# Single-syringe infusion pump for the laboratory bench

## Who needs it and why
Research laboratories feed reagents and cell media from one syringe at a set rate, often for hours with nobody present. They need a small, simple pump for this.

## What it must fit
- Syringes of 10 µl to 60 ml, with barrels 6 to 33 mm across.
- In the longest, the thumb disc travels 107 mm. When empty, its outer face is 12 mm from the barrel flange's bearing face.
- 115 V mains, 7 W, through a detachable cord with an IEC 60320 C13 connector.

## Performance
- Push: 88 N with the largest syringe.
- Speed: from 2 µm/min to at least 11 mm/min, in increments of 1 µm or less.
- Delivered volume within 1 % over a full run.
- On a blocked line it stops itself and warns the user, before the push passes 300 N.
- The user can set where the push ends, to protect small glass syringes.

## Size and handling
- At most 260 mm wide, 175 mm deep without the cord, and 135 mm high when empty and closed.
- At most 2.5 kg.
- One person changes a syringe in under a minute, without tools and with no more than 50 N of hand force. Loading must not lift the pump off the bench.

## Environment and safety
- Salt solution gets spilled on it, and it is wiped down daily.
- IEC 61010-1 for laboratory equipment.

## Business
- 1,000 a year.
- Factory cost: at most $240.
- Tooling: at most $6,000 in total.
- Processes and suppliers are open.

## Design

## What the syringes demand

The longest syringe starts with its disc 12 + 107 = 119 mm from the barrel flange. The largest barrel is also the worst load case, because its axis lies highest over any drive beneath it. The drive must give 88 N there plus guide friction, and must survive its own stall.

## Motor under the deck

The syringe's plunger lies over a lead screw and two rods, between an end block and a holder. A motor in line with the screw would stand in the spills, and its 43 mm gearhead would cut into the deck, which lies only 9.5 mm below the screw's axis. So the motor goes under the deck, and a toothed belt rises into a pocket in the holder.

The pusher's front face starts 127.5 mm from the holder and stops 9 mm from it, against a collar. That is 118.5 mm of stroke. The height is 75.5 mm to the deck plus 45 mm of holder and clamp.

## From motor step to half a micron

A 200-step motor on a 1.27 mm lead moves 3.2 µm per half step. Reaching 1 µm by belt needs a 51-tooth pulley, 32 mm across, but the holder is only 26 mm high. A 48-step can motor with a 25:1 gearhead and equal 16-tooth pulleys gives 1.27 / (48 × 2 × 25) = 0.53 µm. At 400 half steps a second that is 12.7 mm/min.

The screw is bought as rolled 1/4-20 stock in stainless steel. With 115 N of thrust, a mean radius of 2.73 mm and a friction of 0.15, it needs 115 × 2.73 × (0.074 + 0.15) ≈ 70 N mm. With belt and bearing losses I estimate 0.10 N m at most.

The gearhead gives 0.3 N m at 0.16 A. Holding the coils to 0.07 A limits it to 0.13 N m, so the motor's stall is the force limit. I estimate 150 to 245 N, depending on thread friction. An encoder on the rotor notices 8 lost steps, and the controller then cuts the coils and sounds a buzzer.

The reaction presses the screw into a thrust ball bearing in the end block, rated 660 N. At 128 mm free length and a 4.67 mm root, the screw buckles at π²EI/L² ≈ 2.7 kN.

## A nut that the thumb opens

With a closed nut, the return takes 107 / 12.7 = 8.4 minutes. So a bronze half nut, turned, threaded and milled, crosses the pusher, and its front end is the release button. Pressing it 2 mm clears a thread engaged 0.625 mm deep. A slot round the front rod stops it from turning and limits its travel.

Thread flanks push a half nut open. This one's thread spans about 120° of the screw, so with ordinary 30° flanks 245 N × tan 30° × 0.83 gives 117 N, too much for a thumb spring to hold. The buttress form's 7° flank gives 25 N. The spring holds 30 N shut and 40 N pressed.

## Guiding an off-centre push

The pusher's top is 28.5 mm above the screw. In a bush as long as the pusher, 19 mm, 88 N there gives 132 N at each end, and 40 N of friction at 0.15. The rear rod therefore gets a 28.6 mm bush: 88 N at each end, and 26 N of friction. It projects behind the pusher into a recess in the end block, so it costs no stroke.

Two short bushes guide the front rod. Two more back up the screw beside the nut, so that it cannot bow out of mesh. The rods are bought ground stainless, 6.33 mm.

## One seat for 6 to 33 mm

The holder has a 110° V, 7.5 mm deep before its root is rounded. A 33 mm barrel touches it 9.5 mm off centre, inside the 10.7 mm half width. In a 90° V of that depth it would ride on the edges. The barrel's flange bears on the holder's left face and takes the thrust.

A sprung arm on a ground stainless post holds the barrel down. The largest barrel needs 30.3 mm of lift, and the post has 31 mm. Its spring rises from 3.5 to 9.5 N. At the post, 2.0 × 9.81 × 103/176 = 11.5 N would tip the pump, so a stiffer spring is out.

A collar with a set screw slides on the rear rod and sets the end of the push.

## Processes chosen for the tooling budget

A moulded housing or die-cast blocks would spend the $6,000 on the first tools. The case is laser-cut and bent 1.2 mm steel with welded ends and rear ledge, powder-coated. It weighs about 0.75 kg. In 2 mm sheet it would weigh 1.25 kg and use up the mass limit.

End block, pusher, holder and clamp arm are milled from aluminium 6061 and anodised. In the first three, the seats for rods and screw are cut in one set-up, so that they line up. Knob, collar, post and drip guard are turned, and the springs are coiled. Base and front chassis are laser-cut aluminium, and the motor bracket is bent 2 mm steel.

## Keeping liquid out

Nose, shelf, deck and rear wall are one sheet, with no seam across the flow. The belt slot and the post hole lie under the holder, which sits on a die-cut nitrile gasket. The keypad's polyester film runs unbroken over its embossed keys. The base's flange stands inside the rear wall, so drips fall outside it.

What runs off the deck at the back would reach the inlet, the switch and the motor slots. A ledge with an upturned lip is therefore welded above them. It starts 1 mm beyond the inlet, falls 8 mm over its length and drains 25 mm beyond the switch, clear of the cord's plug. It stands out 10 mm, and the joint between inlet and plug lies 3 mm from the wall. The switch is splash-proof.

Liquid can also creep down the clamp post, close to the inlet. A PVC drip guard, glued under the deck, surrounds post and spring, so that it drips onto the base, 11 mm below the mains parts. The end block has a bead of sealant round its foot, as a gasket would lift the rods. The bead stays lower than the 1.5 mm gap under the pusher.

## Mains and leads

A fused inlet and a two-pole switch snap into the rear wall. A 10 VA transformer hangs under the deck, and the board and display hang under the shelf. Mains leads are double-insulated and clipped behind the riser. The earth lead has its own welded stud, and serrated washers on bare pads bond the bracket and base to the case. The blocks have them too. Users touch the blocks, and anodised threads would insulate them, so these threads are plugged before anodising. That bond is to be tested. The clamp has none: its steel post runs in PTFE-lined bushes down beside the inlet, with only the inlet's own insulation and the PVC guard between. Its earthing or insulation must be worked out before release.

No lead runs to a moving part or to the base. Motor, encoder, display and keys plug into the board from below.

## Assembly and service

The mechanism is built on the bench, with the belt hung on the screw's pulley, and is screwed down from inside. The end block's foot is then sealed. The motor on its bracket is raised 4.5 mm, slid into the belt, lowered, and tensioned by a screw against the deck. Drip guard, clamp, transformer and mains parts follow, and the base closes the case with seven screws. With the base off, the belt tension, board and all plugs can be reached.

## Check against the brief

- **Barrels 6 to 33 mm:** met. The largest one's axis is 0.6 mm above the pusher's top, so only the lower half of its disc is pushed. The clamp has 0.4 mm of travel in hand on the smallest barrel and 0.7 mm on the largest.
- **Travel 107 mm:** met, 118.5 mm. The 119 mm start and 12 mm end both fit.
- **Push 88 N:** to be tested; I estimate 0.10 N m needed of 0.13 with an oiled thread, and a dry one could stall it, so an oiling interval must be worked out.
- **Stop and warning below 300 N:** to be tested; estimated 150 to 245 N. There is no force sensor, so the limit shifts with lubrication. If it passes 300 N, the coil current must be lowered and the 88 N tested again.
- **Speed and increment:** increment met, 0.53 µm against 1. The step rate gives 12.7 mm/min against 11, to be tested under 88 N, as a stepper loses torque with speed. At 2 µm/min that is one half step every 16 s.
- **Volume within 1 %:** to be tested by weighing. Slack must be run out before each start.
- **Settable end:** to be tested at stall. The collar needs a hex key, and both it and its rod are held by set screws. Changing to a syringe with another end point thus takes a tool, which the brief rules out: the collar needs a hand lever, whose grip is to be worked out for the brief's limit of 300 N, since the 245 N rests on estimated losses.
- **Size:** met, 229 × 163 × 120.5 mm, measured over ledge and knob, against 260 × 175 × 135.
- **Mass:** met, about 2 kg against 2.5.
- **Syringe change in a minute, 50 N:** missed where the collar must move, as that takes a tool; otherwise to be tested. The spring takes 40 N, and thread load adds friction, so after a stall the user first runs the pump back. The nut sometimes lands on a crest and needs a nudge of up to 0.5 mm. The largest barrels go in only while the clamp is held up, because its knob stands in their way when it is down.
- **No lifting:** to be tested; calculated 10 N, the clamp's own weight included, against 11.5 N with the weight at mid-width, a thin margin. The nut's button must be squeezed between thumb and fingers, because a one-sided push of 40 N, 85 mm above the bench, would slide the 20 N pump or tip it: 3,400 N mm against 2,220 at most. The pusher needs a mark that shows this grip.
- **115 V, C13 cord:** met, with a 115 V transformer and a C14 inlet. **7 W:** to be tested; the transformer delivers 6 VA at most.
- **Spills:** to be tested, also with daily wiping and with a splash from behind, which the ledge doesn't stop. Screw and rods are open and need wiping and oil. Inlet and motor slots have no seals, only the ledge above them, and the clamp post has only its drip guard. If water gets in, inlet and slots need gaskets. The bare pads outside on the rear wall would rust and weaken the earth bond, so they must be sealed after assembly. Salt water on the mains parts could give a shock, so no pump may be released before it passes.
- **IEC 61010-1:** to be tested, beginning with spills over the mains parts, then heat in a run of hours with nobody present.
- **1,000 a year:** met; no process here needs a larger batch.
- **Cost and tooling:** not costed. Sheet metal, milled blocks, flat dies and bought drive parts are meant to serve them, but must be priced against $240 and $6,000 before release.

## Open points

The model below doesn't have these yet:

- **Hand lever on the collar:** holds up release, unless the buyer accepts the hex key.
- **Grip mark on the pusher, sealed earth pads, earthed or insulated clamp post:** hold it up too.

design.py (build123d, millimetres) builds the pieces and their assembly, and ends with product, the parts list, where each made piece names the folder of its shop programs. Its other words: bodies: what moves as one, the first standing still; joins: how the copies of a body hold; joints: a tree, each at 0 in the pose drawn; after: joints that move first; holds_by: the pair that keeps a setting, or hand, or load; stops: copies that meet at the end of a range; loops: pins that close a linkage; couples: gears, screws, belts and cables; springs: their two ends; cables: drawn only; order: each copy with the way it comes from, and how far; show: about six seconds of the product at work; comes_out: pulls right out; in_place: wound, tied or threaded where it sits; yearly: how many are made in a year; spec: the ratings, loads, sizes and flows of such a product; turn: leaves its place by turning; drives: what moves each axis; tools: tool points with their payload. Part 1 of 2:

FILE: design.py
"""Single-syringe infusion pump: a geared stepper turns a lead screw, whose half nut drives the pusher toward the syringe holder."""
import math

from build123d import *


YEARLY = 1000

# Case: nose, shelf, deck and rear wall are one sheet, so no seam lies where liquid runs; the base is a bare cover
T = 1.2  # sheet steel
BEND_R = 1.2
BASE_T, BASE_R = 1.5, 1.5  # aluminium of base and front chassis
WIDTH = 229
FRONT_Y, REAR_Y = -77, 76
FOOT_H = 10
BOTTOM = FOOT_H + BASE_T
NOSE_R = 16
SHELF = BOTTOM + 2 * NOSE_R
DECK = BOTTOM + 64
PANEL_Y, CEILING = REAR_Y - T, DECK - T  # inside of rear wall and deck
RISER_Y = -6.5
COVE_R, BROW_R = 5, 8  # foot and top of the riser, outside
NOSE_Y = FRONT_Y + NOSE_R
WRAP_W = WIDTH - 2 * T
FRONT_LIP = 21  # the base is screwed to it
FEET_X, FEET_Y = 103, (-48, 63)
LIP_SCREWS_X = (-40, 40)
PANEL_SCREWS_X, PANEL_SCREWS_Z = (-95, -15, 65), 19.5  # through the rear wall into the base's flange
BASE_W, BASE_FRONT = WRAP_W - 1.2, -59  # room for weld and powder
FLANGE_TOP, NOTCH_X, NOTCH_TOP = 25, 78, 20  # the base's flange is lower under the inlet
LEDGE_X, LEDGE_Z, LEDGE_L, LEDGE_W, LEDGE_H, LEDGE_FALL = -45, 57, 158, 10, 7, 0.05  # a gutter over the rear wall's openings; it drains beyond the switch
VENTS_AT, VENTS, VENT_PITCH, VENT = (55, -26), 9, 7, (20, 3)  # in the base, under the board: for the buzzer and for air
M3_CLEAR, M3_WIDE, M4_CLEAR = 3.4, 4, 4.5  # wide: where screws cross a bend
M2_CLINCH, M3_CLINCH = 3.5, 4.2  # hole of a self-clinching nut or standoff
STUD_L, STUD_FLANGE, STUD_FLANGE_T, STUD_HOLE = {3: 8, 4: 10}, {3: 4.5, 4: 5.5}, 1, 5  # weld studs ISO 13918 PT
WASHER_T, TEETH_T = 0.8, {3: 0.4, 4: 0.5}  # large washers ISO 7093 and serrated ones DIN 6798 A

# Keypad and display
PAD_L, PAD_W, PAD_R, PAD_Y, FILM, OVERLAY_T = 174, 26, 3, -38.5, 0.5, 0.3
WINDOW_X, WINDOW_L, WINDOW_W = -46, 64, 14
PANE_L, PANE_W = WINDOW_L + 5, WINDOW_W + 5
KEYS_X, KEYS, KEY_PITCH, KEY_L, KEY_W, KEY_R, KEY_H = 44, 4, 17, 13, 14, 2, 0.5
STRIP_X, STRIP_L, STRIP_W, DOME_D = 37.5, 82, 19, 10  # membrane switch under the overlay
FILM_GAP = 0.3
TAIL_X, TAIL_SLOT = 1.5, (15, 4)  # left of the keys, which all have steel behind them
LCD_L, LCD_W, LCD_PCB, LCD_HOLES = 80, 36, 1.6, (75, 31)  # standard 1602 module
LCD_FRAME, LCD_VIEW, LCD_HOLE, LCD_POST = (71.3, 24.3, 7.6), (64.5, 16), 2.5, 8

# Front chassis: carries display and board under the shelf; its studs stand behind the front lip, open to the stud gun
CHASSIS_X, CHASSIS_Y, CHASSIS_R, CHASSIS_GAP = (-103, 109), (-60.5, -8.5), 3, 0.3
CHASSIS_STUDS = [(x, -22) for x in (-96, 0.5, 102.5)]
CHASSIS_HOLE, CHASSIS_SLOT = 5.5, (17, 5)  # it floats on the studs, to centre the display in its window

# The three blocks; their origin lies on the deck, under the screw, in their left face
AXIS_Y, AXIS_H = 39.5, 9.5
AXIS_Z = DECK + AXIS_H
BLOCK_D, BLOCK_R = 57, 6
LEAD_IN = 0.4
END_X, END_L, END_H = -107.5, 19, 18
PUSHER_X, PUSHER_L, PUSHER_H, PUSHER_GAP = END_X + END_L, 19, 38, 1.5
HOLDER_X, HOLDER_L, HOLDER_H = 58, 51, 26
GASKET_T, HOLDER_GAP = 0.5, 0.4  # rubber under the holder, free and squeezed; it seals the deck's holes
VEE_ANGLE, VEE_DEPTH, VEE_R = 110, 7.5, 2  # seats barrels of 6 to 33
ROD_D, ROD_Y = 6.35, 22  # 1/4 inch shafting
ROD_GROUND = ROD_D - 0.02  # f7: the bushes close when they are pressed in
ROD_IN_END, ROD_IN_HOLDER, ROD_DRILL, ROD_SPARE = 16.5, 8, 6.1, 1
ROD_X = PUSHER_X - ROD_IN_END
ROD_L = HOLDER_X + ROD_IN_HOLDER - ROD_X
END_SETS, HOLDER_SETS, SET_L = 5.5, 4, 5  # set screws under the rods, from the left face
END_BOLTS = [(8, -12), (8, 12)]
HOLDER_BOLTS = [(16, -20), (45, -20), (26, 20), (45, 20)]
BOLT_THREAD, BOLT_HOLE = 10, 12.5
COLLAR_D, COLLAR_L, COLLAR_BORE = 14, 9, 6.4
COLLAR_X = HOLDER_X - COLLAR_L
STROKE = COLLAR_X - PUSHER_X - PUSHER_L

# Lead screw: rolled stock 1/4-20 in the buttress form of ANSI B1.9; the steep flank drives, the other guides the half nut in
SCREW_D, LEAD, SCREW_ROOT, CREST, DRIVE_ANGLE, BACK_ANGLE = 6.35, 1.27, 4.67, 0.2, 7, 45
CREST_D = 6.25  # burnished under size, so that the backing bushes clear the screw's run-out and the offset of its seats
JOURNAL_D, JOURNAL_PLAY, FLAT_DEPTH, FLAT_L = 4, 0.03, 0.4, 7  # both ends are turned to below the thread's root
THRUST_D, THRUST_W, THRUST_GAP = 10, 4, 0.2  # thrust ball bearing F4-10M; each washer clears the part that it doesn't sit on
THRUST_WASHER, THRUST_BALL, THRUST_BALLS, THRUST_CAGE = 1.3, 1.6, 9, 0.6
THRUST_ROOM_D, THRUST_ROOM = 10.3, 4.5
END_BUSH_D, END_BUSH_L, END_BUSH_DRILL = 5.5, 4, 5.3  # behind the thrust bearing, for the side load
END_BUSH_SEAT = THRUST_ROOM + END_BUSH_L + 0.5
SEAT_TIGHT, BUSH_TIGHT, SLIDE_PLAY = 0.006, 0.04, 0.05  # seat of the shaft washer j6, bushes s7
BUSH_D, BUSH_L, BUSH_FLANGE, BUSH_FLANGE_T = 8, 8, 12, 2
SLIDE_D, SLIDE_LONG, SLIDE_SHORT = 9.525, 28.6, 3.2  # oiled bushes 1/4 x 3/8 inch, on the rods and on the screw's crests
SLIDE_ROOM_D, SLIDE_ROOM = 10.4, 10  # the long bush runs into the end block
SHIM_D, SHIM_T, END_PLAY = 8, 0.5, 0.05  # a shim ring DIN 988 lies between shoulder and bush
SCREW_X = PUSHER_X - THRUST_ROOM + THRUST_W  # the shoulder that bears the thrust
END_JOURNAL = THRUST_W + END_BUSH_L + 1
THREAD_L = HOLDER_X - BUSH_FLANGE_T - SHIM_T - END_PLAY - SCREW_X

# Belt drive, 2 mm pitch, inside the holder and under the deck
BELT_PITCH, BELT_W, BELT_TEETH, PULLEY_TEETH = 2, 10, 62, 16
PULLEY_OD, PULLEY_D, PULLEY_HUB, PULLEY_RIM, PULLEY_FACE = 9.68, 13, 6, 1, 11
PULLEY_L = PULLEY_HUB + 2 * PULLEY_RIM + PULLEY_FACE
CENTRES = (BELT_TEETH - PULLEY_TEETH) * BELT_PITCH / 2
POCKET_FROM, POCKET_L, POCKET_W, POCKET_H, POCKET_R = BUSH_L - BUSH_FLANGE_T, 41, 24, 17.5, 6.2
PULLEY_FROM = HOLDER_X + POCKET_FROM + 0.5
PULLEY_X, BELT_X = PULLEY_FROM + PULLEY_L, PULLEY_FROM + PULLEY_RIM + PULLEY_FACE / 2
SCREW_L = PULLEY_X - SCREW_X  # the pulley's hub is flush with the screw's end
BELT_SLOT = (14, 15, 2)
PULLEY_OFF = PULLEY_L + 1  # slid so far, the pulley is off the screw
GEAR_D, GEAR_L, CAN_D, CAN_L, MOTOR_OFFSET, MOTOR_BOLTS, MOTOR_BOSS, BOSS_L = 43, 18, 42, 22, 7, 15, 10, 2.5
MOTOR_SHAFT, ENCODER_D, ENCODER_L, ENCODER_OUT = 5, 24, 9, 14  # the encoder on the rotor's rear end tells a stall
MOTOR_PULLEY_X = PULLEY_FROM - PULLEY_HUB  # hub first, so that the belt passes over a flange only
MOTOR_X, MOTOR_Z = MOTOR_PULLEY_X - BOSS_L - 0.5, AXIS_Z - CENTRES
SHAFT_L = MOTOR_PULLEY_X + PULLEY_L + 0.5 - MOTOR_X

# Motor bracket, from the motor's face and shaft: it slides on the rear wall, and a screw against the deck tensions the belt
BRACKET_T, BRACKET_R, BRACKET_FRONT, BRACKET_LOW, BRACKET_HIGH, BRACKET_FLANGE = 2, 2, -21.5, -12, 19, 18.5
BRACKET_REAR, PILOT_HOLE = PANEL_Y - AXIS_Y, MOTOR_BOSS + 0.2
BRACKET_NUTS = [(-11, -6), (-11, 12)]
EAR_W, EAR_L, EAR_TOP, JACK_X, JACK_L = 13, 16, 24, 10.5, 16
JACK_Y = BRACKET_FRONT + EAR_W / 2
BELT_SLACK, BELT_TAKE_UP, BELT_HOOK = 4.5, 1, 14  # raised by the first, the pulley slides into the belt by the last; 3.8 are needed

# Half nut; lengths from the button's face
BUTTON_D, BUTTON_L, BUTTON_OUT, BUTTON_TRAVEL = 14, 4, 10, 2
NUT_BORE, NUT_D, NUT_L, NUT_EDGE = 12, 11.95, 46, 0.6
NUT_AXIS = BUTTON_OUT + BLOCK_D / 2
NUT_SLOT_W, NUT_WINDOW, NUT_WINDOW_PAST, NUT_WINDOW_R = 6.75, 7.2, 1.4, 2
NUT_CORE, NUT_ROOT, NUT_FLAT, NUT_PLAY, NUT_BACKLASH = 5, 6.55, 0.5, 0.02, 0.11  # only the drive flank bears
NUT_START = (SCREW_X - PUSHER_X - PUSHER_L / 2) % LEAD
NUT_SLOT_AT, NUT_SLOT_L = NUT_AXIS - ROD_Y - BUTTON_TRAVEL / 2, ROD_D + BUTTON_TRAVEL
NUT_REAMED, NUT_ROOM_D, NUT_ROOM = 41, 11.8, 44.5
NUT_CUP_D, NUT_CUP = 10, 3  # seats the spring in the nut's rear end
NUT_SPRING = dict(wire=1.1, outer=9.5, active_coils=4, free_length=17, fitted_length=NUT_ROOM + BUTTON_OUT - NUT_L + NUT_CUP)  # 30 N shut, 40 N pressed

# Syringe clamp; heights from the holder's top
POST_AT = (15, 21.5)
POST_X, POST_Y, HOLDER_TOP = HOLDER_X + POST_AT[0], AXIS_Y + POST_AT[1], DECK + HOLDER_H
POST_D, POST_BORE, POST_HOLE, LIFT = 6, 6.4, 6.8, 31
POST_GROUND = POST_D - 0.04  # its bushes take their size from their seat, so the play comes off the post
GUIDE_D, GUIDE_L, GUIDE_TOP = 8, 10, HOLDER_H - 2  # two PTFE-lined bushes span 23: the post locks only above a friction of 0.5
ARM_W, ARM_L, ARM_UNDER, ARM_T, ARM_R = 13, 45, 4.5, 3.5, 2
ARM_HOLE = 4.2
TOOTH_FLAT, TOOTH_DIP = 3, 1.2
ARM_TOP = ARM_UNDER + ARM_T
KNOB_D, KNOB_T, KNOB_H, KNOB_EDGE = 19, 5.5, 11, 0.8
KNOB_THREAD, KNOB_HOLE = 6.8, 8.2
POST_THREAD, POST_TOP = 4, ARM_TOP + 5.5
SEAT_D, SEAT_T, SEAT_SPIGOT_D, SEAT_SPIGOT = 12, 1, 8, 14  # flanged bush; its spigot meets the deck at full lift
CLIP_GROOVE, CLIP_D, CLIP_T, POST_TAIL = 5, 11, 0.7, 2  # DIN 6799 5
CLAMP_SPRING = dict(wire=0.7, outer=10.5, active_coils=12, free_length=63, fitted_length=LIFT + SEAT_SPIGOT)
POST_SEAT = CEILING - HOLDER_TOP - CLAMP_SPRING["fitted_length"]
POST_BOTTOM = POST_SEAT - SEAT_T - CLIP_T - POST_TAIL
GUARD_D, GUARD_L, GUARD_NECK_D, GUARD_NECK, GUARD_T = 15, 52, 13, 6, 0.8  # keeps drips from the post off the mains parts; its neck clears a block screw

# Mains parts and board, all in the case: no lead goes to the base
INLET_X, INLET_Z, INLET_CUT, INLET_DEPTH, C14_UP = 96, 39, (27.5, 32), 24, 5  # IEC 60320 C14 with a fuse drawer
SWITCH_X, SWITCH_Z, SWITCH_CUT, SWITCH_DEPTH = -8, 40, (22, 19.2), 12.5
SNAP_PLAY, TAB_L, PLUG_L = 0.4, 8, 64
SNAP_GRIP = 1.6  # from flange to barb: the rear wall with its powder on both faces, and room to latch
BOOT_Y, BOOT_L, BOOT_CONE, BOOT_NECK, BOOT_T, BOOT_GRIP = REAR_Y - 12, 30, 12, 10, 1.5, 0.7  # shuts in the inlet's tabs
TRANSFORMER_AT, TRANSFORMER_HOLES, TRANSFORMER_FOOT = (-56, 35), 60, 1.5  # hangs under the deck
CORE, BOBBIN = (50, 22, 42), (31, 38, 23)  # EI 48 in its channel frame
CLIPS_X, CLIP_Y, CLIP_REACH, CLIP_BORE, CLIP_BAND = (86, 5), RISER_Y + BROW_R, 10, 4, 1.2  # keep the mains leads under the brow, away from the drive
CASE_EARTH, TAG_SEAT, TAG_T, TAG_L, TAG_UP = (94, 44), 1, 0.75, 17, 2.2  # under the deck; a large washer on the stud's flange seats the tag
EARTH_PAD, WASHER_PAD = 16, 10  # bare steel, masked against the powder: round the earth stud and under each serrated washer
BOARD_AT, BOARD_L, BOARD_W, BOARD_T, BOARD_R, BOARD_HOLES, STANDOFF = (51.5, -34.5), 90, 50, 1.6, 2, (80, 40), 6  # parts downward
BOARD_Z = SHELF - T - STANDOFF
SOCKETS = dict(supply=(30, -20), encoder=(19, -20), motor=(6, -20), display=(-20, -19), keys=(-40, -4))  # on the board, behind the front lip

LOW = (Align.CENTER, Align.CENTER, Align.MIN)
HIGH = (Align.CENTER, Align.CENTER, Align.MAX)


def corners(at, pitch):
    return [(at[0] + i * pitch[0] / 2, at[1] + j * pitch[1] / 2) for i in (-1, 1) for j in (-1, 1)]


def near(vertices, x, y):
    return vertices.sort_by_distance((x, y, 0))[0]


DECK_BOLTS = [(END_X + x, AXIS_Y + y) for x, y in END_BOLTS] + [(HOLDER_X + x, AXIS_Y + y) for x, y in HOLDER_BOLTS]
LIP_NUTS = [(x, FEET_Y[0]) for x in (-FEET_X, *LIP_SCREWS_X, FEET_X)]
REAR_FEET = [(x, FEET_Y[1]) for x in (-FEET_X, FEET_X)]
LCD_POSTS = corners((WINDOW_X, PAD_Y), LCD_HOLES)
BOARD_POSTS = corners(BOARD_AT, BOARD_HOLES)
TRANSFORMER_STUDS = [(TRANSFORMER_AT[0] + s * TRANSFORMER_HOLES / 2, TRANSFORMER_AT[1]) for s in (-1, 1)]
CLIP_STUDS = [(x, CLIP_Y + CLIP_REACH) for x in CLIPS_X]
BRACKET_SCREWS = [(MOTOR_X + x, MOTOR_Z + z) for x, z in BRACKET_NUTS]
BRACKET_SLOTS = [(x, z + (BELT_SLACK - BELT_TAKE_UP) / 2) for x, z in BRACKET_SCREWS]
KEY_PLACES = [(KEYS_X + (k - (KEYS - 1) / 2) * KEY_PITCH, 0) for k in range(KEYS)]


def case_profile(inset):
    """The case seen from its end (y, z), inset from the outer skin."""
    with BuildSketch() as profile:
        with BuildLine():
            low, shelf, deck, riser, rear = BOTTOM + inset, SHELF - inset, DECK - inset, RISER_Y + inset, REAR_Y - inset
            Polyline((NOSE_Y, low), (rear, low), (rear, deck), (riser, deck), (riser, shelf), (NOSE_Y, shelf))
            ThreePointArc((NOSE_Y, shelf), (FRONT_Y + inset, BOTTOM + NOSE_R), (NOSE_Y, low))
        make_face()
        fillet(near(profile.vertices(), riser, deck), BROW_R - inset)
        fillet(near(profile.vertices(), riser, shelf), COVE_R + inset)
        fillet(near(profile.vertices(), rear, deck), BEND_R + T - inset)
    return profile.sketch


def make_case_wrap():
    with BuildPart() as wrap:
        with BuildSketch(Plane.YZ):
            add(case_profile(0))
            add(case_profile(T), mode=Mode.SUBTRACT)
            with Locations((PANEL_Y, BOTTOM)):  # open for the base
                Rectangle(PANEL_Y - NOSE_Y - FRONT_LIP, 4 * T, align=(Align.MAX, Align.CENTER), mode=Mode.SUBTRACT)
        extrude(amount=WRAP_W / 2, both=True)
        with BuildSketch(Plane.XY.offset(DECK)):
            with Locations(*DECK_BOLTS):
                Circle(M4_CLEAR / 2)
            with Locations((POST_X, POST_Y)):
                Circle(POST_HOLE / 2)
            with Locations((BELT_X, AXIS_Y)):
                RectangleRounded(*BELT_SLOT)
        with BuildSketch(Plane.XY.offset(SHELF)):
            with Locations((WINDOW_X, PAD_Y)):
                RectangleRounded(WINDOW_L, WINDOW_W, 1)
            with Locations((TAIL_X, PAD_Y)):
                SlotOverall(*TAIL_SLOT, rotation=90)
        with BuildSketch(Plane.XY.offset(BOTTOM + T)):
            with Locations(*LIP_NUTS):
                Circle(M3_CLINCH / 2)
        with BuildSketch(Plane.XZ.offset(-PANEL_Y)):
            with Locations(*[(x, PANEL_SCREWS_Z) for x in PANEL_SCREWS_X]):
                Circle(M3_WIDE / 2)
            with Locations(*BRACKET_SLOTS):
                SlotCenterToCenter(BELT_SLACK + BELT_TAKE_UP, M3_CLEAR, rotation=90)
            with Locations((INLET_X, INLET_Z)):
                RectangleRounded(*INLET_CUT, 1)
            with Locations((SWITCH_X, SWITCH_Z)):
                RectangleRounded(*SWITCH_CUT, 0.4)
        extrude(amount=-T, mode=Mode.SUBTRACT)
    return wrap.part


def make_case_end():
    with BuildPart() as end:
        extrude(case_profile(0), amount=T, dir=(0, 0, 1))
    return end.part


def make_drip_ledge():
    """x = 0 lies on the rear wall; z runs up the slope."""
    with BuildPart() as ledge:
        with BuildSketch() as section:
            Polygon((0, 0), (LEDGE_W, 0), (LEDGE_W, LEDGE_H), (LEDGE_W - T, LEDGE_H), (LEDGE_W - T, T), (0, T), align=None)
            fillet(near(section.vertices(), LEDGE_W, 0), BEND_R + T)
            fillet(near(section.vertices(), LEDGE_W - T, T), BEND_R)
        extrude(amount=LEDGE_L)
    return ledge.part


def make_base():
    """Its flange stands inside the rear wall, so what runs down the wall drips off outside."""
    inner = PANEL_Y - BASE_T
    with BuildPart() as base:
        with BuildSketch(Plane.YZ) as section:
            Polygon((BASE_FRONT, FOOT_H), (PANEL_Y, FOOT_H), (PANEL_Y, FLANGE_TOP), (inner, FLANGE_TOP), (inner, BOTTOM), (BASE_FRONT, BOTTOM), align=None)
            fillet(near(section.vertices(), PANEL_Y, FOOT_H), BASE_R + BASE_T)
            fillet(near(section.vertices(), inner, BOTTOM), BASE_R)
        extrude(amount=BASE_W / 2, both=True)
        with BuildSketch(Plane.XY.offset(FOOT_H)):
            with Locations(*LIP_NUTS):
                Circle(M3_WIDE / 2)
            with Locations(*REAR_FEET):
                Circle(M3_CLINCH / 2)
            with Locations(VENTS_AT), GridLocations(VENT_PITCH, 0, VENTS, 1):
                SlotOverall(*VENT, rotation=90)
        with BuildSketch(Plane.XZ.offset(-PANEL_Y)):
            with Locations(*[(x, PANEL_SCREWS_Z) for x in PANEL_SCREWS_X]):
                Circle(M3_CLINCH / 2)
            with Locations((NOTCH_X, NOTCH_TOP)):
                RectangleRounded(BASE_W, FLANGE_TOP, 1, align=(Align.MIN, Align.MIN))
        extrude(amount=BASE_T, mode=Mode.SUBTRACT)
    return base.part


def make_front_chassis():
    """z = 0 is its underside."""
    with BuildPart() as chassis:
        with BuildSketch():
            with Locations((CHASSIS_X[0], CHASSIS_Y[0])):
                RectangleRounded(CHASSIS_X[1] - CHASSIS_X[0], CHASSIS_Y[1] - CHASSIS_Y[0], CHASSIS_R, align=(Align.MIN, Align.MIN))
            with Locations((WINDOW_X, PAD_Y)):
                RectangleRounded(LCD_FRAME[0] + 2 * CHASSIS_GAP, LCD_FRAME[1] + 2 * CHASSIS_GAP, 0.5, mode=Mode.SUBTRACT)
            with Locations((TAIL_X, PAD_Y)):
                SlotOverall(*CHASSIS_SLOT, rotation=90, mode=Mode.SUBTRACT)
            for places, d in ((CHASSIS_STUDS, CHASSIS_HOLE), (LCD_POSTS, M2_CLINCH), (BOARD_POSTS, M3_CLINCH)):
                with Locations(*places):
                    Circle(d / 2, mode=Mode.SUBTRACT)
        extrude(amount=BASE_T)
    return chassis.part


def make_motor_bracket():
    """Origin: in the motor's face, on its shaft."""
    t, r = BRACKET_T, BRACKET_R
    with BuildPart() as bracket:
        with BuildSketch(Plane.XY.offset(BRACKET_LOW)) as plan:  # plate and the flange on the rear wall
            Polygon((0, BRACKET_FRONT), (t, BRACKET_FRONT), (t, BRACKET_REAR), (-BRACKET_FLANGE, BRACKET_REAR), (-BRACKET_FLANGE, BRACKET_REAR - t), (0, BRACKET_REAR - t), align=None)
            fillet(near(plan.vertices(), t, BRACKET_REAR), r + t)
            fillet(near(plan.vertices(), 0, BRACKET_REAR - t), r)
        extrude(amount=BRACKET_HIGH - BRACKET_LOW)
        with BuildSketch(Plane.XZ.offset(-BRACKET_FRONT)) as ear:  # takes the tension screw
            Polygon((0, BRACKET_HIGH), (t, BRACKET_HIGH), (t, EAR_TOP - t), (EAR_L, EAR_TOP - t), (EAR_L, EAR_TOP), (0, EAR_TOP), align=None)
            fillet(near(ear.vertices(), 0, EAR_TOP), r + t)
            fillet(near(ear.vertices(), t, EAR_TOP - t), r)
        extrude(amount=-EAR_W)
        with BuildSketch(Plane.YZ):
            Circle(PILOT_HOLE / 2)
            with Locations(*[(s * MOTOR_BOLTS, MOTOR_OFFSET) for s in (-1, 1)]):
                Circle(M3_CLEAR / 2)
        with BuildSketch(Plane.XZ.offset(-BRACKET_REAR)):
            with Locations(*BRACKET_NUTS):
                Circle(M3_CLINCH / 2)
        with BuildSketch(Plane.XY.offset(EAR_TOP - t)):
            with Locations((JACK_X, JACK_Y)):
                Circle(M3_CLINCH / 2)
        extrude(amount=t, mode=Mode.SUBTRACT)
    return bracket.part


def block_profile(low, high):
    with BuildSketch() as profile:
        with Locations((0, low)):
            Rectangle(BLOCK_D, high - low, align=(Align.CENTER, Align.MIN))
        fillet(profile.vertices().group_by(Axis.Y)[-1], BLOCK_R)
    return profile.sketch


def bore(d, depth, lead_in=LEAD_IN, point=False):
    """A hole along -z from the origin, with its lead-in and, if drilled blind, the drill's point."""
    tip = d / 2 * math.tan(math.radians(20)) * point
    mouth = [(d / 2, -lead_in), (d / 2 + lead_in, 0)] if lead_in else [(d / 2, 0)]
    with BuildPart() as tool:
        with BuildSketch(Plane.XZ):
            Polygon((0, 0), (0, -depth - tip), (d / 2, -depth), *mouth, align=None)
        revolve(axis=Axis.Z)
    return tool.part


def tapped(d, pitch, thread, depth):
    """A blind tapped hole along -z."""
    return bore(d, thread, 0) + bore(d - pitch, depth, 0, point=True)


def rod_seat(depth):
    return bore(ROD_D, depth + 0.5) + bore(ROD_DRILL, depth + ROD_SPARE, 0)


def on_face(point, outward):
    return Plane(point, z_dir=outward).location


LEFT, RIGHT, FORWARD, BACK, UP, DOWN = (-1, 0, 0), (1, 0, 0), (0, -1, 0), (0, 1, 0), (0, 0, 1), (0, 0, -1)
SIDES = (-ROD_Y, ROD_Y)


def make_end_block():
    with BuildPart() as block:
        with BuildSketch(Plane.YZ):
            add(block_profile(0, END_H))
        extrude(amount=END_L)
        with Locations(*[on_face((END_L, y, AXIS_H), RIGHT) for y in SIDES]):
            add(rod_seat(ROD_IN_END), mode=Mode.SUBTRACT)
        with Locations(on_face((END_L, ROD_Y, AXIS_H), RIGHT)):
            add(bore(SLIDE_ROOM_D, SLIDE_ROOM, 0), mode=Mode.SUBTRACT)
        with Locations(on_face((END_L, 0, AXIS_H), RIGHT)):  # its floor bears the thrust bearing's housing washer
            add(bore(THRUST_ROOM_D, THRUST_ROOM), mode=Mode.SUBTRACT)
        with Locations(on_face((END_L - THRUST_ROOM, 0, AXIS_H), RIGHT)):  # the screw's end bush
            add(bore(END_BUSH_D, END_BUSH_SEAT - THRUST_ROOM) + bore(END_BUSH_DRILL, END_BUSH_SEAT + 1 - THRUST_ROOM, 0), mode=Mode.SUBTRACT)
        with Locations(*[on_face((x, y, 0), DOWN) for x, y in END_BOLTS]):
            add(tapped(4, 0.7, BOLT_THREAD, BOLT_HOLE), mode=Mode.SUBTRACT)
        with Locations(*[on_face((END_SETS, y, 0), DOWN) for y in SIDES]):
            add(bore(3, AXIS_H, 0), mode=Mode.SUBTRACT)
    return block.part


def make_pusher():
    with BuildPart() as pusher:
        with BuildSketch(Plane.YZ):
            add(block_profile(PUSHER_GAP, PUSHER_H))
        extrude(amount=PUSHER_L)
        for x, outward in ((0, LEFT), (PUSHER_L, RIGHT)):
            with Locations(*[on_face((x, y, AXIS_H), outward) for y in (0, *SIDES)]):  # bushes of screw and rods
                add(bore(SLIDE_D, PUSHER_L), mode=Mode.SUBTRACT)
        with Locations(on_face((PUSHER_L / 2, -BLOCK_D / 2, AXIS_H), FORWARD)):  # half nut and its spring
            add(bore(NUT_BORE, NUT_REAMED) + bore(NUT_ROOM_D, NUT_ROOM, 0), mode=Mode.SUBTRACT)
    return pusher.part


def make_syringe_holder():
    half = VEE_DEPTH * math.tan(math.radians(VEE_ANGLE / 2))
    with BuildSketch() as vee:
        Polygon((-half, HOLDER_H), (0, HOLDER_H - VEE_DEPTH), (half, HOLDER_H), align=None)
        fillet(vee.vertices().sort_by(Axis.Y)[0], VEE_R)
    with BuildPart() as holder:
        with BuildSketch(Plane.YZ):
            add(block_profile(HOLDER_GAP, HOLDER_H))
            add(vee.sketch, mode=Mode.SUBTRACT)
        extrude(amount=HOLDER_L)
        with BuildSketch():  # room for the pulley
            with Locations((POCKET_FROM + POCKET_L / 2, 0)):
                RectangleRounded(POCKET_L, POCKET_W, POCKET_R)
        extrude(amount=POCKET_H, mode=Mode.SUBTRACT)
        with Locations(*[on_face((0, y, AXIS_H), LEFT) for y in SIDES]):
            add(rod_seat(ROD_IN_HOLDER), mode=Mode.SUBTRACT)
        with Locations(on_face((0, 0, AXIS_H), LEFT)):
            add(bore(BUSH_D, POCKET_FROM + 1), mode=Mode.SUBTRACT)
        with Locations(on_face((*POST_AT, HOLDER_GAP), DOWN)):
            add(bore(GUIDE_D, GUIDE_TOP - HOLDER_GAP) + bore(POST_BORE, HOLDER_H, 0), mode=Mode.SUBTRACT)
        with Locations(*[on_face((x, y, HOLDER_GAP), DOWN) for x, y in HOLDER_BOLTS]):
            add(tapped(4, 0.7, BOLT_THREAD, BOLT_HOLE), mode=Mode.SUBTRACT)
        with Locations(*[on_face((HOLDER_SETS, y, 0), DOWN) for y in SIDES]):
            add(bore(3, AXIS_H, 0), mode=Mode.SUBTRACT)
    return holder.part


def make_holder_gasket():
    with BuildPart() as gasket:
        with BuildSketch():
            RectangleRounded(HOLDER_L, BLOCK_D, 1, align=(Align.MIN, Align.CENTER))
            with Locations((BELT_X - HOLDER_X, 0)):
                RectangleRounded(*BELT_SLOT, mode=Mode.SUBTRACT)
            with Locations(POST_AT):
                Circle(POST_HOLE / 2, mode=Mode.SUBTRACT)
            with Locations(*HOLDER_BOLTS):
                Circle(M4_CLEAR / 2, mode=Mode.SUBTRACT)
        extrude(amount=GASKET_T)
    return gasket.part


def turned(points):
    """A solid of revolution about z from its (radius, z) outline."""
    with BuildPart() as piece:
        with BuildSketch(Plane.XZ):
            Polygon(*points, align=None)
        revolve(axis=Axis.Z)
    return piece.part


def drive_flank(d):
    """Where a tooth's steep flank lies at the diameter d, from the edge of its crest."""
    return (SCREW_D - d) / 2 * math.tan(math.radians(DRIVE_ANGLE))


def back_flank(d):
    return -CREST - (SCREW_D - d) / 2 * math.tan(math.radians(BACK_ANGLE))


def thread_turn(*section):
    """One turn of a thread's groove, from the (diameter, z) of its corners."""
    with BuildPart() as groove:
        with BuildLine():
            Helix(LEAD, LEAD, SCREW_ROOT / 2)
        with BuildSketch(Plane.XZ):
            Polygon(*[(d / 2, z) for d, z in section], align=None)
        sweep(is_frenet=True)
    return groove.part


def screw_groove():
    """The groove's rounded root is drawn flat"""
    root, mouth = SCREW_ROOT, SCREW_D + 0.2
    return thread_turn((mouth, LEAD + back_flank(mouth)), (root, LEAD + back_flank(root)), (root, drive_flank(root)), (mouth, drive_flank(mouth)))


def nut_groove():
    """Its floor is as wide as the blade that cuts it, and clears the screw's crest."""
    root, mouth, floor = NUT_ROOT, NUT_CORE - 0.2, drive_flank(NUT_ROOT) + NUT_PLAY - NUT_FLAT
    knee = SCREW_D + 2 * (floor + CREST + NUT_BACKLASH) / math.tan(math.radians(BACK_ANGLE))
    return thread_turn((mouth, back_flank(mouth) - NUT_BACKLASH), (knee, floor), (root, floor), (root, floor + NUT_FLAT), (mouth, drive_flank(mouth) + NUT_PLAY))


def make_half_nut():
    """Along z from the button's face; screw and rod cross it along x."""
    r, head, cup, c = NUT_D / 2, BUTTON_D / 2, NUT_CUP_D / 2, NUT_EDGE
    with BuildPart() as nut:
        add(turned([(0, 0), (head - c, 0), (head, c), (head, BUTTON_L), (r, BUTTON_L), (r, NUT_L - c), (r - c, NUT_L), (cup, NUT_L), (cup, NUT_L - NUT_CUP), (0, NUT_L - NUT_CUP)]))
        with BuildSketch(Plane.YZ):
            with Locations((0, NUT_AXIS)):  # threaded 1/4-20; the window leaves its rear half
                Circle(NUT_CORE / 2)
            with Locations((0, NUT_AXIS + NUT_WINDOW_PAST - NUT_WINDOW / 2)):
                RectangleRounded(NUT_WINDOW, NUT_WINDOW, NUT_WINDOW_R)
            with Locations((0, NUT_SLOT_AT)):  # the front rod keeps it from turning and ends its travel both ways
                SlotOverall(NUT_SLOT_L, NUT_SLOT_W, rotation=90)
        extrude(amount=head, both=True, mode=Mode.SUBTRACT)
        with Locations(*[Plane((NUT_START + k * LEAD, 0, NUT_AXIS), x_dir=BACK, z_dir=RIGHT).location for k in range(-6, 6)]):
            add(nut_groove(), mode=Mode.SUBTRACT)
    return nut.part


def make_stop_collar():
    with BuildPart() as collar:
        Cylinder(COLLAR_D / 2, COLLAR_L, align=LOW)
        Hole(COLLAR_BORE / 2)
        chamfer(collar.edges().filter_by(GeomType.CIRCLE), LEAD_IN)
        with Locations(on_face((COLLAR_D / 2, 0, COLLAR_L / 2), RIGHT)):
            add(bore(4, COLLAR_D / 2, 0), mode=Mode.SUBTRACT)
    return collar.part


def make_clamp_arm():
    with BuildPart() as arm:
        with BuildSketch(Plane.XY.offset(ARM_UNDER)) as plan:
            Rectangle(ARM_W, ARM_L, align=(Align.CENTER, Align.MAX))
            fillet(plan.vertices().group_by(Axis.Y)[0], ARM_R)
        extrude(amount=ARM_T)
        Cylinder(ARM_W / 2, ARM_TOP, align=LOW)
        with BuildSketch(Plane.YZ):  # the tooth bears on the barrel
            with Locations((-POST_AT[1], ARM_UNDER)):
                root, tip = TOOTH_FLAT / 2 + ARM_UNDER + TOOTH_DIP, TOOTH_FLAT / 2
                Polygon((-root, 0), (-tip, tip - root), (tip, tip - root), (root, 0), align=None)
        extrude(amount=ARM_W / 2, both=True)
        Hole(ARM_HOLE / 2)
    return arm.part


def make_clamp_knob():
    neck, r, c, under = ARM_W / 2, KNOB_D / 2, KNOB_EDGE, KNOB_H - KNOB_T
    with BuildPart() as knob:
        add(turned([(0, 0), (neck, 0), (neck, under), (r - c, under), (r, under + c), (r, KNOB_H - c), (r - c, KNOB_H), (0, KNOB_H)]))
        with Locations(on_face((0, 0, 0), DOWN)):
            add(tapped(POST_THREAD, 0.7, KNOB_THREAD, KNOB_HOLE), mode=Mode.SUBTRACT)
    return knob.part


def make_clamp_post():
    """z = 0 is the shoulder that the arm is clamped on."""
    r, stud, c = POST_GROUND / 2, POST_THREAD / 2, 0.5
    with BuildPart() as post:
        add(turned([(0, POST_BOTTOM), (r - c, POST_BOTTOM), (r, POST_BOTTOM + c), (r, 0), (stud, 0), (stud, POST_TOP - c), (stud - c, POST_TOP), (0, POST_TOP)]))
        with BuildSketch(Plane.XY.offset(POST_BOTTOM + POST_TAIL)):
            Circle(r)
            Circle(CLIP_GROOVE / 2, mode=Mode.SUBTRACT)
        extrude(amount=CLIP_T + 0.05, mode=Mode.SUBTRACT)
    return post.part


def make_drip_guard():
    """z = 0 is the rim that is glued under the deck."""
    r, neck, t = GUARD_D / 2, GUARD_NECK_D / 2, GUARD_T
    return turned([(neck - t, 0), (neck, 0), (neck, GUARD_NECK), (r, GUARD_NECK), (r, GUARD_L), (r - t, GUARD_L), (r - t, GUARD_NECK + t), (neck - t, GUARD_NECK + t)])


def ring(outer, inner, length, edge=0):
    with BuildPart() as piece:
        Cylinder(outer / 2, length, align=LOW)
        Hole(inner / 2)
        if edge:
            chamfer(piece.edges().filter_by(GeomType.CIRCLE), edge)
    return piece.part


def coil(spring):
    """The room that a fitted spring takes."""
    return ring(spring["outer"], spring["outer"] - 2 * spring["wire"], spring["fitted_length"])


def make_nut_spring():
    return coil(NUT_SPRING)


def make_clamp_spring():
    return coil(CLAMP_SPRING)


def key_pillow():
    """The top of an embossed key, from z = 0, with walls at 45 degrees."""
    with BuildPart() as pillow:
        with BuildSketch():
            RectangleRounded(KEY_L, KEY_W, KEY_R)
        extrude(amount=KEY_H, taper=45)
    return pillow.part


def make_keypad_overlay():
    """The film runs unbroken over the keys."""
    with BuildPart() as overlay:
        with BuildSketch():
            RectangleRounded(PAD_L, PAD_W, PAD_R)
            with Locations((WINDOW_X, 0)):
                RectangleRounded(WINDOW_L, WINDOW_W, 1, mode=Mode.SUBTRACT)
        extrude(amount=OVERLAY_T)
        with Locations(*KEY_PLACES):
            with Locations((0, 0, OVERLAY_T)):
                add(key_pillow())
            add(key_pillow(), mode=Mode.SUBTRACT)
    return overlay.part


def make_keypad_spacer():
    with BuildPart() as spacer:
        with BuildSketch():
            RectangleRounded(PAD_L, PAD_W, PAD_R)
            with Locations((WINDOW_X, 0)):
                RectangleRounded(PANE_L + 2 * FILM_GAP, PANE_W + 2 * FILM_GAP, 1, mode=Mode.SUBTRACT)
            with Locations((STRIP_X, 0)):
                RectangleRounded(STRIP_L + 2 * FILM_GAP, STRIP_W + 2 * FILM_GAP, 1, mode=Mode.SUBTRACT)
        extrude(amount=FILM)
    return spacer.part


def make_display_window():
    with BuildPart() as pane:
        with BuildSketch():
            RectangleRounded(PANE_L, PANE_W, 1)
        extrude(amount=FILM)
    return pane.part


def make_control_board():
    with BuildPart() as board:
        with BuildSketch():
            RectangleRounded(BOARD_L, BOARD_W, BOARD_R)
            with GridLocations(*BOARD_HOLES, 2, 2):
                Circle(3.2 / 2, mode=Mode.SUBTRACT)
        extrude(amount=BOARD_T)
    return board.part


# Bought units


def make_guide_rod():
    with BuildPart() as rod:
        Cylinder(ROD_GROUND / 2, ROD_L, align=LOW)
        chamfer(rod.edges().filter_by(GeomType.CIRCLE), 0.5)
    return rod.part


def make_lead_screw():
    """z = 0 is the shoulder that bears the thrust; the rolled thread runs from shoulder to shoulder."""
    r, tight, journal, c = CREST_D / 2, (JOURNAL_D + SEAT_TIGHT) / 2, (JOURNAL_D - JOURNAL_PLAY) / 2, LEAD_IN
    with BuildPart() as screw:
        add(turned([(0, -END_JOURNAL), (journal - c, -END_JOURNAL), (journal, c - END_JOURNAL), (journal, -THRUST_WASHER), (tight, -THRUST_WASHER), (tight, 0),
                    (r, 0), (r, THREAD_L - c), (r - c, THREAD_L), (journal, THREAD_L), (journal, SCREW_L - c), (journal - c, SCREW_L), (0, SCREW_L)]))
        with Locations(*[(0, 0, k * LEAD) for k in range(-2, math.ceil(THREAD_L / LEAD))]):
            add(screw_groove(), mode=Mode.SUBTRACT)
        with Locations((JOURNAL_D / 2 - FLAT_DEPTH, 0, SCREW_L)):  # flat for the pulley's set screw
            Box(2, SCREW_D, FLAT_L, align=(Align.MIN, Align.CENTER, Align.MAX), mode=Mode.SUBTRACT)
    return screw.part


def thrust_washer(outer, inner):
    """z = 0 is its back."""
    with BuildPart() as washer:
        add(ring(outer, inner, THRUST_WASHER))
        with Locations((0, 0, THRUST_W / 2)):  # the groove that the balls run in
            Torus((THRUST_D + JOURNAL_D) / 4, THRUST_BALL / 2 + 0.01, mode=Mode.SUBTRACT)
    return washer.part


def make_thrust_balls():
    with BuildPart() as balls:
        with Locations((0, 0, -THRUST_CAGE / 2)):
            add(ring(THRUST_D - THRUST_GAP, JOURNAL_D + THRUST_GAP, THRUST_CAGE))
        with PolarLocations((THRUST_D + JOURNAL_D) / 4, THRUST_BALLS):
            Sphere(THRUST_BALL / 2)
    return balls.part


def make_screw_bush():
    with BuildPart() as bush:
        with Locations((0, 0, BUSH_FLANGE_T)):
            Cylinder((BUSH_D + BUSH_TIGHT) / 2, BUSH_L, align=HIGH)
        Cylinder(BUSH_FLANGE / 2, BUSH_FLANGE_T, align=LOW)
        Hole(JOURNAL_D / 2)
        rims = bush.edges().filter_by(GeomType.CIRCLE).group_by(Axis.Z)
        chamfer(rims[0] + rims[-1], 0.3)
    return bush.part


def make_gear_motor():
    """The output shaft turns about z; gearhead and can lie behind z = 0, offset along +x."""
    with BuildPart() as motor:
        with Locations((MOTOR_OFFSET, 0, 0)):
            Cylinder(GEAR_D / 2, GEAR_L, align=HIGH)
        with Locations((MOTOR_OFFSET, 0, -GEAR_L)):
            Cylinder(CAN_D / 2 - 0.5, CAN_L, align=HIGH)
            with Locations((0, 0, -0.5), (0, 0, -CAN_L / 2 - 0.5)):  # the two stator cups
                Cylinder(CAN_D / 2, CAN_L / 2 - 0.5, align=HIGH)
            with Locations((0, CAN_D / 2, -CAN_L / 2)):  # the leads leave here
                Box(12, 7, 9)
        Cylinder(MOTOR_BOSS / 2, BOSS_L, align=LOW)
        with Locations((0, 0, BOSS_L)):
            Cylinder(MOTOR_SHAFT / 2, 10, align=HIGH, mode=Mode.SUBTRACT)
        with Locations(*[(MOTOR_OFFSET, s * MOTOR_BOLTS, 0) for s in (-1, 1)]):
            Cylinder(3 / 2, 6, align=HIGH, mode=Mode.SUBTRACT)
    return motor.part


def make_motor_encoder():
    """z = 0 lies on the can's back."""
    with BuildPart() as encoder:
        Cylinder(ENCODER_D / 2, ENCODER_L, align=HIGH)
        chamfer(encoder.edges().group_by(Axis.Z)[0], 1)
        with Locations((0, 0, -ENCODER_L / 2)):  # the leads leave here
            Box(10, ENCODER_OUT, 4, align=(Align.CENTER, Align.MIN, Align.CENTER))
    return encoder.part


def make_motor_shaft():
    with BuildPart() as shaft:
        with Locations((0, 0, SHAFT_L)):
            Cylinder(MOTOR_SHAFT / 2 - 0.01, SHAFT_L + 7, align=HIGH)
        with Locations((FLAT_DEPTH - MOTOR_SHAFT / 2, 0, SHAFT_L)):
            Box(2, MOTOR_SHAFT, PULLEY_L, align=(Align.MAX, Align.CENTER, Align.MAX), mode=Mode.SUBTRACT)
    return shaft.part


def make_pulley(shaft=JOURNAL_D):
    with BuildSketch() as groove:
        Polygon((0.3, 0.65), (-0.75, 0.56), (-0.75, -0.56), (0.3, -0.65), align=None)
        fillet(groove.vertices().sort_by(Axis.X)[:2], 0.5)
    with BuildPart() as pulley:
        Cylinder(PULLEY_D / 2, PULLEY_HUB + PULLEY_RIM, align=LOW)
        with BuildSketch(Plane.XY.offset(PULLEY_HUB + PULLEY_RIM)):
            Circle(PULLEY_OD / 2)
            with PolarLocations(PULLEY_OD / 2, PULLEY_TEETH):
                add(groove.sketch, mode=Mode.SUBTRACT)
        extrude(amount=PULLEY_FACE)
        with Locations((0, 0, PULLEY_L)):
            Cylinder(PULLEY_D / 2, PULLEY_RIM, align=HIGH)
        Hole(shaft / 2)
        with Locations(*[on_face((0, 0, PULLEY_HUB / 2), way) for way in (RIGHT, BACK)]):  # the first set screw bears on the shaft's flat
            Cylinder(3 / 2, PULLEY_D, align=LOW, mode=Mode.SUBTRACT)
    return pulley.part


def make_belt():
    """Round pulleys at x = 0 and x = CENTRES."""
    r = PULLEY_TEETH * BELT_PITCH / (2 * math.pi)
    half_loop = BELT_TEETH * BELT_PITCH / 2

    def along(s, h):
        lap, s = divmod(s % (2 * half_loop), half_loop)
        turn = max(s - CENTRES, 0) / r
        x, y = min(s, CENTRES) + (r + h) * math.sin(turn), (r + h) * math.cos(turn)
        return (CENTRES - x, -y) if lap else (x, y)

    flank = [(0.216, -0.96), (0.481, -0.725), (0.68, -0.254)]
    tooth = [(-u, h) for u, h in flank[::-1]] + flank
    with BuildPart() as belt:
        with BuildSketch():
            with Locations((CENTRES / 2, 0)):
                SlotCenterToCenter(CENTRES, 2 * (r + 0.376))
            Polygon(*[along(k * BELT_PITCH + u, h) for k in range(BELT_TEETH) for u, h in tooth][::-1], align=None, mode=Mode.SUBTRACT)
        extrude(amount=BELT_W / 2, both=True)
    return belt.part


def make_membrane_keys():
    with BuildPart() as keys:
        with BuildSketch():
            with Locations((STRIP_X, 0)):
                RectangleRounded(STRIP_L, STRIP_W, 1)
        extrude(amount=FILM)
        with Locations((0, 0, FILM)), Locations(*KEY_PLACES):  # snap domes: left, right, select, run/stop
            Cone(DOME_D / 2, DOME_D / 4, KEY_H, align=LOW)
    return keys.part


def make_display_board():
    with BuildPart() as board:
        Box(LCD_L, LCD_W, LCD_PCB, align=HIGH)
        with GridLocations(*LCD_HOLES, 2, 2):
            Hole(LCD_HOLE / 2)
        with Locations((0, -2, -LCD_PCB)), GridLocations(32, 0, 2, 1):  # chips under epoxy
            Cylinder(8, 2, align=HIGH)
        with Locations((-13, LCD_HOLES[1] / 2, -LCD_PCB)):  # header of the ribbon
            Box(40.6, 2.5, 4, align=HIGH)
    return board.part


def make_display_frame():
    length, width, height = LCD_FRAME
    with BuildPart() as frame:
        Box(length, width, height, align=LOW)
        Box(length - 1, width - 1, height - 0.5, align=LOW, mode=Mode.SUBTRACT)
        Box(*LCD_VIEW, height, align=LOW, mode=Mode.SUBTRACT)
    return frame.part


def make_display_glass():
    length, width, height = LCD_FRAME
    with BuildPart() as glass:
        Box(length - 1, width - 1, height - 0.5, align=LOW)
    return glass.part


def make_transformer():
    with BuildPart() as transformer:
        Box(*CORE, align=LOW)
        Box(TRANSFORMER_HOLES + 10, CORE[1], TRANSFORMER_FOOT, align=LOW)
        with BuildSketch(Plane.XZ):  # bobbin and windings
            with Locations((0, CORE[2] / 2)):
                RectangleRounded(BOBBIN[0], BOBBIN[2], 3)
        extrude(amount=BOBBIN[1] / 2, both=True)
        with GridLocations(TRANSFORMER_HOLES, 0, 2, 1):
            Hole(STUD_HOLE / 2)
    return transformer.part


def snap_body(cut, depth, flange, thick):
    """A panel part: flange on z = 0, body and its two snaps behind."""
    with BuildPart() as body:
        with BuildSketch():
            RectangleRounded(*flange, 1.5)
        extrude(amount=thick)
        with BuildSketch():
            RectangleRounded(cut[0] - SNAP_PLAY, cut[1] - SNAP_PLAY, 1)
        extrude(amount=-depth)
        with BuildSketch(Plane.YZ):
            Polygon((-cut[1] / 2 - 0.6, -SNAP_GRIP), (-cut[1] / 2 + 0.3, -T - 6), (cut[1] / 2 - 0.3, -T - 6), (cut[1] / 2 + 0.6, -SNAP_GRIP), align=None)
        extrude(amount=3, both=True)
    return body.part


C14_PINS = [(-7, -2), (7, -2), (0, 2)]
INLET_TABS = dict(live=(-7, -9), neutral=(7, -2), earth=(0, 9))
SWITCH_TABS = [(x, y) for y in (0, 7) for x in (-5.5, 5.5)]


def coupler(gap):
    """The outline of an IEC 60320 C13 connector, grown by gap."""
    w, h = 12 + gap, 8 + gap
    with BuildSketch() as outline:
        Polygon((-w, -h), (w, -h), (w, h - 5), (w - 5, h), (5 - w, h), (-w, h - 5), align=None)
    return outline.sketch


def make_mains_inlet():
    with BuildPart() as inlet:
        add(snap_body(INLET_CUT, INLET_DEPTH, (31, 36), 3))
        with BuildSketch(Plane((0, C14_UP, 3))):
            add(coupler(0.3))
        extrude(amount=-16.5, mode=Mode.SUBTRACT)
        with Locations((0, C14_UP, -13.5)), Locations(*C14_PINS):
            Box(2, 4, 15, align=LOW)
        with BuildSketch(Plane((0, -10.2, 3))):  # fuse drawer
            Rectangle(24, 8)
            Rectangle(23, 7, mode=Mode.SUBTRACT)
        extrude(amount=-1.5, mode=Mode.SUBTRACT)
        with Locations((0, 0, -INLET_DEPTH)), Locations(*INLET_TABS.values()):
            Box(0.8, 6.3, TAB_L, align=HIGH)
    return inlet.part


def make_inlet_boot():
    """z = 0 is its mouth, which is stretched over the inlet's body; the leads leave by its neck."""
    with BuildPart() as boot:
        for wall, mode in ((BOOT_T, Mode.ADD), (0, Mode.SUBTRACT)):
            for z in (0, BOOT_L):
                with BuildSketch(Plane.XY.offset(z)):
                    RectangleRounded(*[side - SNAP_PLAY + 2 * (wall - BOOT_GRIP) for side in INLET_CUT], 1 + wall - BOOT_GRIP)
            with BuildSketch(Plane.XY.offset(BOOT_L + BOOT_CONE)):
                RectangleRounded(BOOT_NECK + 2 * wall, BOOT_NECK + 2 * wall, 3 + wall)
            loft(ruled=True, mode=mode)
    return boot.part


def make_cord_plug():
    """z = 0 is the inlet's face."""
    with BuildPart() as plug:
        with BuildSketch():
            add(coupler(0))
        extrude(amount=-16.5)
        with Locations((0, 0, -16.5)), Locations(*C14_PINS):
            Box(1.94, 4, 15.5, align=LOW, mode=Mode.SUBTRACT)  # its contacts grip the 2 mm pins
        with BuildSketch():
            RectangleRounded(28, 21, 4)
        with BuildSketch(Plane.XY.offset(26)):
            RectangleRounded(27, 20, 4)
        with BuildSketch(Plane.XY.offset(46)):
            RectangleRounded(16, 14, 4)
        loft(ruled=True)
        with Locations((0, 0, 46)):
            Cone(6.5, 4.5, PLUG_L - 46, align=LOW)
    return plug.part


def make_mains_switch():
    with BuildPart() as switch:
        add(snap_body(SWITCH_CUT, SWITCH_DEPTH, (24, 21), 2))
        with Locations((0, 0, 2)):
            Box(19.4, 16.4, 7, align=HIGH, mode=Mode.SUBTRACT)
        with Locations((0, 0, -SWITCH_DEPTH)), Locations(*SWITCH_TABS):
            Box(4.8, 0.8, TAB_L, align=HIGH)
    return switch.part


def make_switch_rocker():
    """Pivots about x."""
    with BuildPart() as rocker:
        with BuildSketch(Plane.YZ):
            Polygon((-7.3, 3), (-7, -2), (7, -2), (7.3, 3), (0, 2), align=None)
        extrude(amount=9.65, both=True)
    return rocker.part


def make_foot():
    with BuildPart() as foot:
        Cone(12.5 / 2, 15 / 2, FOOT_H, align=HIGH)
        fillet(foot.edges().group_by(Axis.Z)[0], 1.1)
        Hole(3.3 / 2)
        with Locations((0, 0, -2.8)):
            Cylinder(6.8 / 2, FOOT_H, align=HIGH, mode=Mode.SUBTRACT)
            Cylinder(8.4 / 2, 1, align=LOW, mode=Mode.SUBTRACT)  # its washer is moulded in
    return foot.part


def make_earth_tag():
    with BuildPart() as tag:
        Cylinder(4, TAG_T, align=LOW)
        Box(9, 3.3, TAG_T, align=(Align.MIN, Align.CENTER, Align.MIN))
        with Locations(on_face((TAG_L, 0, TAG_UP), RIGHT)):
            Cylinder(2.15, 10, align=HIGH)
        Hole(4.3 / 2)
    return tag.part

def make_cable_clip():
    """The leads run along y; the stud is at +x."""
    band, r = CLIP_BAND, CLIP_BORE / 2
    with BuildPart() as clip:
        with BuildSketch(Plane.XZ):
            with Locations((0, r + band)):
                Circle(r + band)
            Rectangle(CLIP_REACH + 5, 2 * band, align=(Align.MIN, Align.MIN))
            with Locations((0, r + band)):
                Circle(r, mode=Mode.SUBTRACT)
        extrude(amount=5, both=True)
        with Locations((CLIP_REACH, 0)):
            Hole(STUD_HOLE / 2)
    return clip.part


def make_spring_seat():
    with BuildPart() as seat:
        Cylinder(SEAT_D / 2, SEAT_T, align=LOW)
        Cylinder(SEAT_SPIGOT_D / 2, SEAT_T + SEAT_SPIGOT, align=LOW)
        Hole((POST_D + 0.1) / 2)
    return seat.part


# Standard parts


def stud(d, length):
    return turned([(0, 0), (d / 2, 0), (d / 2, length - 0.12 * d), (0.38 * d, length), (0, length)])


def weld_stud(d):
    with BuildPart() as piece:
        add(stud(d, STUD_L[d]))
        Cylinder(STUD_FLANGE[d] / 2, STUD_FLANGE_T, align=LOW)
    return piece.part


def set_screw(d, length):
    with BuildPart() as screw:
        add(stud(d, length), rotation=(180, 0, 0))
        with BuildSketch():
            RegularPolygon(d / 4, 6, major_radius=False)
        extrude(amount=-1.5, mode=Mode.SUBTRACT)
    return screw.part


def cap_screw(d, length):
    head, key = {3: (5.5, 2.5), 4: (7, 3)}[d]
    with BuildPart() as screw:
        add(stud(d, length), rotation=(180, 0, 0))
        Cylinder(head / 2, d, align=LOW)
        chamfer(screw.edges().group_by(Axis.Z)[-1], 0.3)
        with BuildSketch(Plane.XY.offset(d)):
            RegularPolygon(key / 2, 6, major_radius=False)
        extrude(amount=-0.55 * d, mode=Mode.SUBTRACT)
    return screw.part


def pan_screw(d, length):
    head, height = {2: (4, 1.6), 3: (5.6, 2.4)}[d]
    with BuildPart() as screw:
        add(stud(d, length), rotation=(180, 0, 0))
        Cylinder(head / 2, height, align=LOW)
        fillet(screw.edges().group_by(Axis.Z)[-1], height / 2)
        with Locations((0, 0, height)):
            Box(d, d / 4, 0.6 * height, align=HIGH, mode=Mode.SUBTRACT)
            Box(d / 4, d, 0.6 * height, align=HIGH, mode=Mode.SUBTRACT)
    return screw.part


def hex_nut(d, flats, height):
    with BuildPart() as nut:
        with BuildSketch():
            RegularPolygon(flats / 2, 6, major_radius=False)
            Circle(d / 2, mode=Mode.SUBTRACT)
        extrude(amount=height)
    return nut.part


def make_clinch_nut():
    with BuildPart() as nut:
        Cylinder(6.3 / 2, 1.5, align=LOW)
        Cylinder(M3_CLINCH / 2, 0.9, align=HIGH)
        Hole(3 / 2)
    return nut.part


def make_e_clip():
    with BuildPart() as clip:
        with BuildSketch():
            Circle(CLIP_D / 2)
            Circle(CLIP_GROOVE / 2, mode=Mode.SUBTRACT)
            Rectangle(CLIP_D, 4.1, align=(Align.MIN, Align.CENTER), mode=Mode.SUBTRACT)
        extrude(amount=CLIP_T)
    return clip.part


def at(x, y, z, way=UP, across=None):
    """A place whose z points along way and whose x along across."""
    return Plane((x, y, z), x_dir=across or (RIGHT if way[0] == 0 else UP), z_dir=way).location


NUT_X, NUT_Y = PUSHER_X + PUSHER_L / 2, AXIS_Y - NUT_AXIS
CHASSIS_Z, LCD_Z = SHELF - T - BASE_T, SHELF - T - LCD_POST
THRUST_X, ENCODER_X = SCREW_X - THRUST_W, MOTOR_X - GEAR_L - CAN_L
SHORT_BUSHES_X = (PUSHER_X, PUSHER_X + PUSHER_L - SLIDE_SHORT)
TAG_Z, TRANSFORMER_Z, BAND_Z = CEILING - STUD_FLANGE_T - TAG_SEAT, CEILING - TRANSFORMER_FOOT, CEILING - 2 * CLIP_BAND
CLIP_Z = HOLDER_TOP + POST_BOTTOM + POST_TAIL
JACK_AT = (MOTOR_X + JACK_X, AXIS_Y + JACK_Y)
WALL_SCREWS = [*[(x, PANEL_SCREWS_Z) for x in PANEL_SCREWS_X], *BRACKET_SCREWS]
PULLEY_SCREWS = [(PULLEY_X - PULLEY_HUB / 2, AXIS_Z, JOURNAL_D), (MOTOR_PULLEY_X + PULLEY_HUB / 2, MOTOR_Z, MOTOR_SHAFT)]
FEET = [LIP_NUTS[0], LIP_NUTS[-1], *REAR_FEET]
ROCKER_TILT = 10

if __name__ == "__main__":
    case_end, clinch_nut, foot, cable_clip, guide_rod, m3_stud = make_case_end(), make_clinch_nut(), make_foot(), make_cable_clip(), make_guide_rod(), weld_stud(3)
    short_screw, long_screw, display_screw, block_screw, motor_screw = pan_screw(3, 6), pan_screw(3, 8), pan_screw(2, 6), cap_screw(4, 10), cap_screw(3, 6)
    rod_screw, pulley_screw, display_post, standoff = set_screw(3, SET_L), set_screw(3, 3), ring(M2_CLINCH, 2, LCD_POST), ring(M3_CLINCH, 3, STANDOFF)
    short_bush, post_bush = ring(SLIDE_D + BUSH_TIGHT, ROD_D + SLIDE_PLAY, SLIDE_SHORT, 0.2), ring(GUIDE_D + BUSH_TIGHT, POST_D + SLIDE_PLAY, GUIDE_L, 0.2)
    foot_washer, large_washer, wall_washer, block_washer = ring(8.4, 3.3, 1), ring(9, 3.2, WASHER_T), ring(6, 3.2, TEETH_T[3]), ring(8, 4.3, TEETH_T[4])
    m3_nut = hex_nut(3, 5.5, 2.4) + Pos(0, 0, 2.4) * ring(5.2, 3, 1.6)
    assembly = Compound(children=[
        Location() * make_case_wrap(),  # Case wrap-1
        *[at(x, 0, 0, RIGHT, BACK) * case_end for x in (-WIDTH / 2, WRAP_W / 2)],  # Case end
        at(LEDGE_X, REAR_Y, LEDGE_Z, (1, 0, LEDGE_FALL), BACK) * make_drip_ledge(),  # Drip ledge-1
        Location() * make_base(),  # Base-1
        *[at(x, y, BOTTOM + T) * clinch_nut for x, y in LIP_NUTS],  # Clinch nut
        *[at(x, PANEL_Y - BASE_T, PANEL_SCREWS_Z, FORWARD) * clinch_nut for x in PANEL_SCREWS_X],  # Clinch nut
        *[at(x, y, BOTTOM) * clinch_nut for x, y in REAR_FEET],  # Clinch nut
        *[at(x, PANEL_Y - BRACKET_T, z, FORWARD) * clinch_nut for x, z in BRACKET_SCREWS],  # Clinch nut
        *[at(x, y, MOTOR_Z + EAR_TOP) * clinch_nut for x, y in [JACK_AT]],  # Clinch nut
        *[at(x, y, FOOT_H) * foot for x, y in FEET],  # Foot
        *[at(x, y, FOOT_H - 2.8) * foot_washer for x, y in FEET],  # Foot washer
        *[at(x, y, FOOT_H - 2.8, DOWN) * long_screw for x, y in FEET],  # Foot screw
        *[at(x, FEET_Y[0], FOOT_H, DOWN) * short_screw for x in LIP_SCREWS_X],  # Case screw
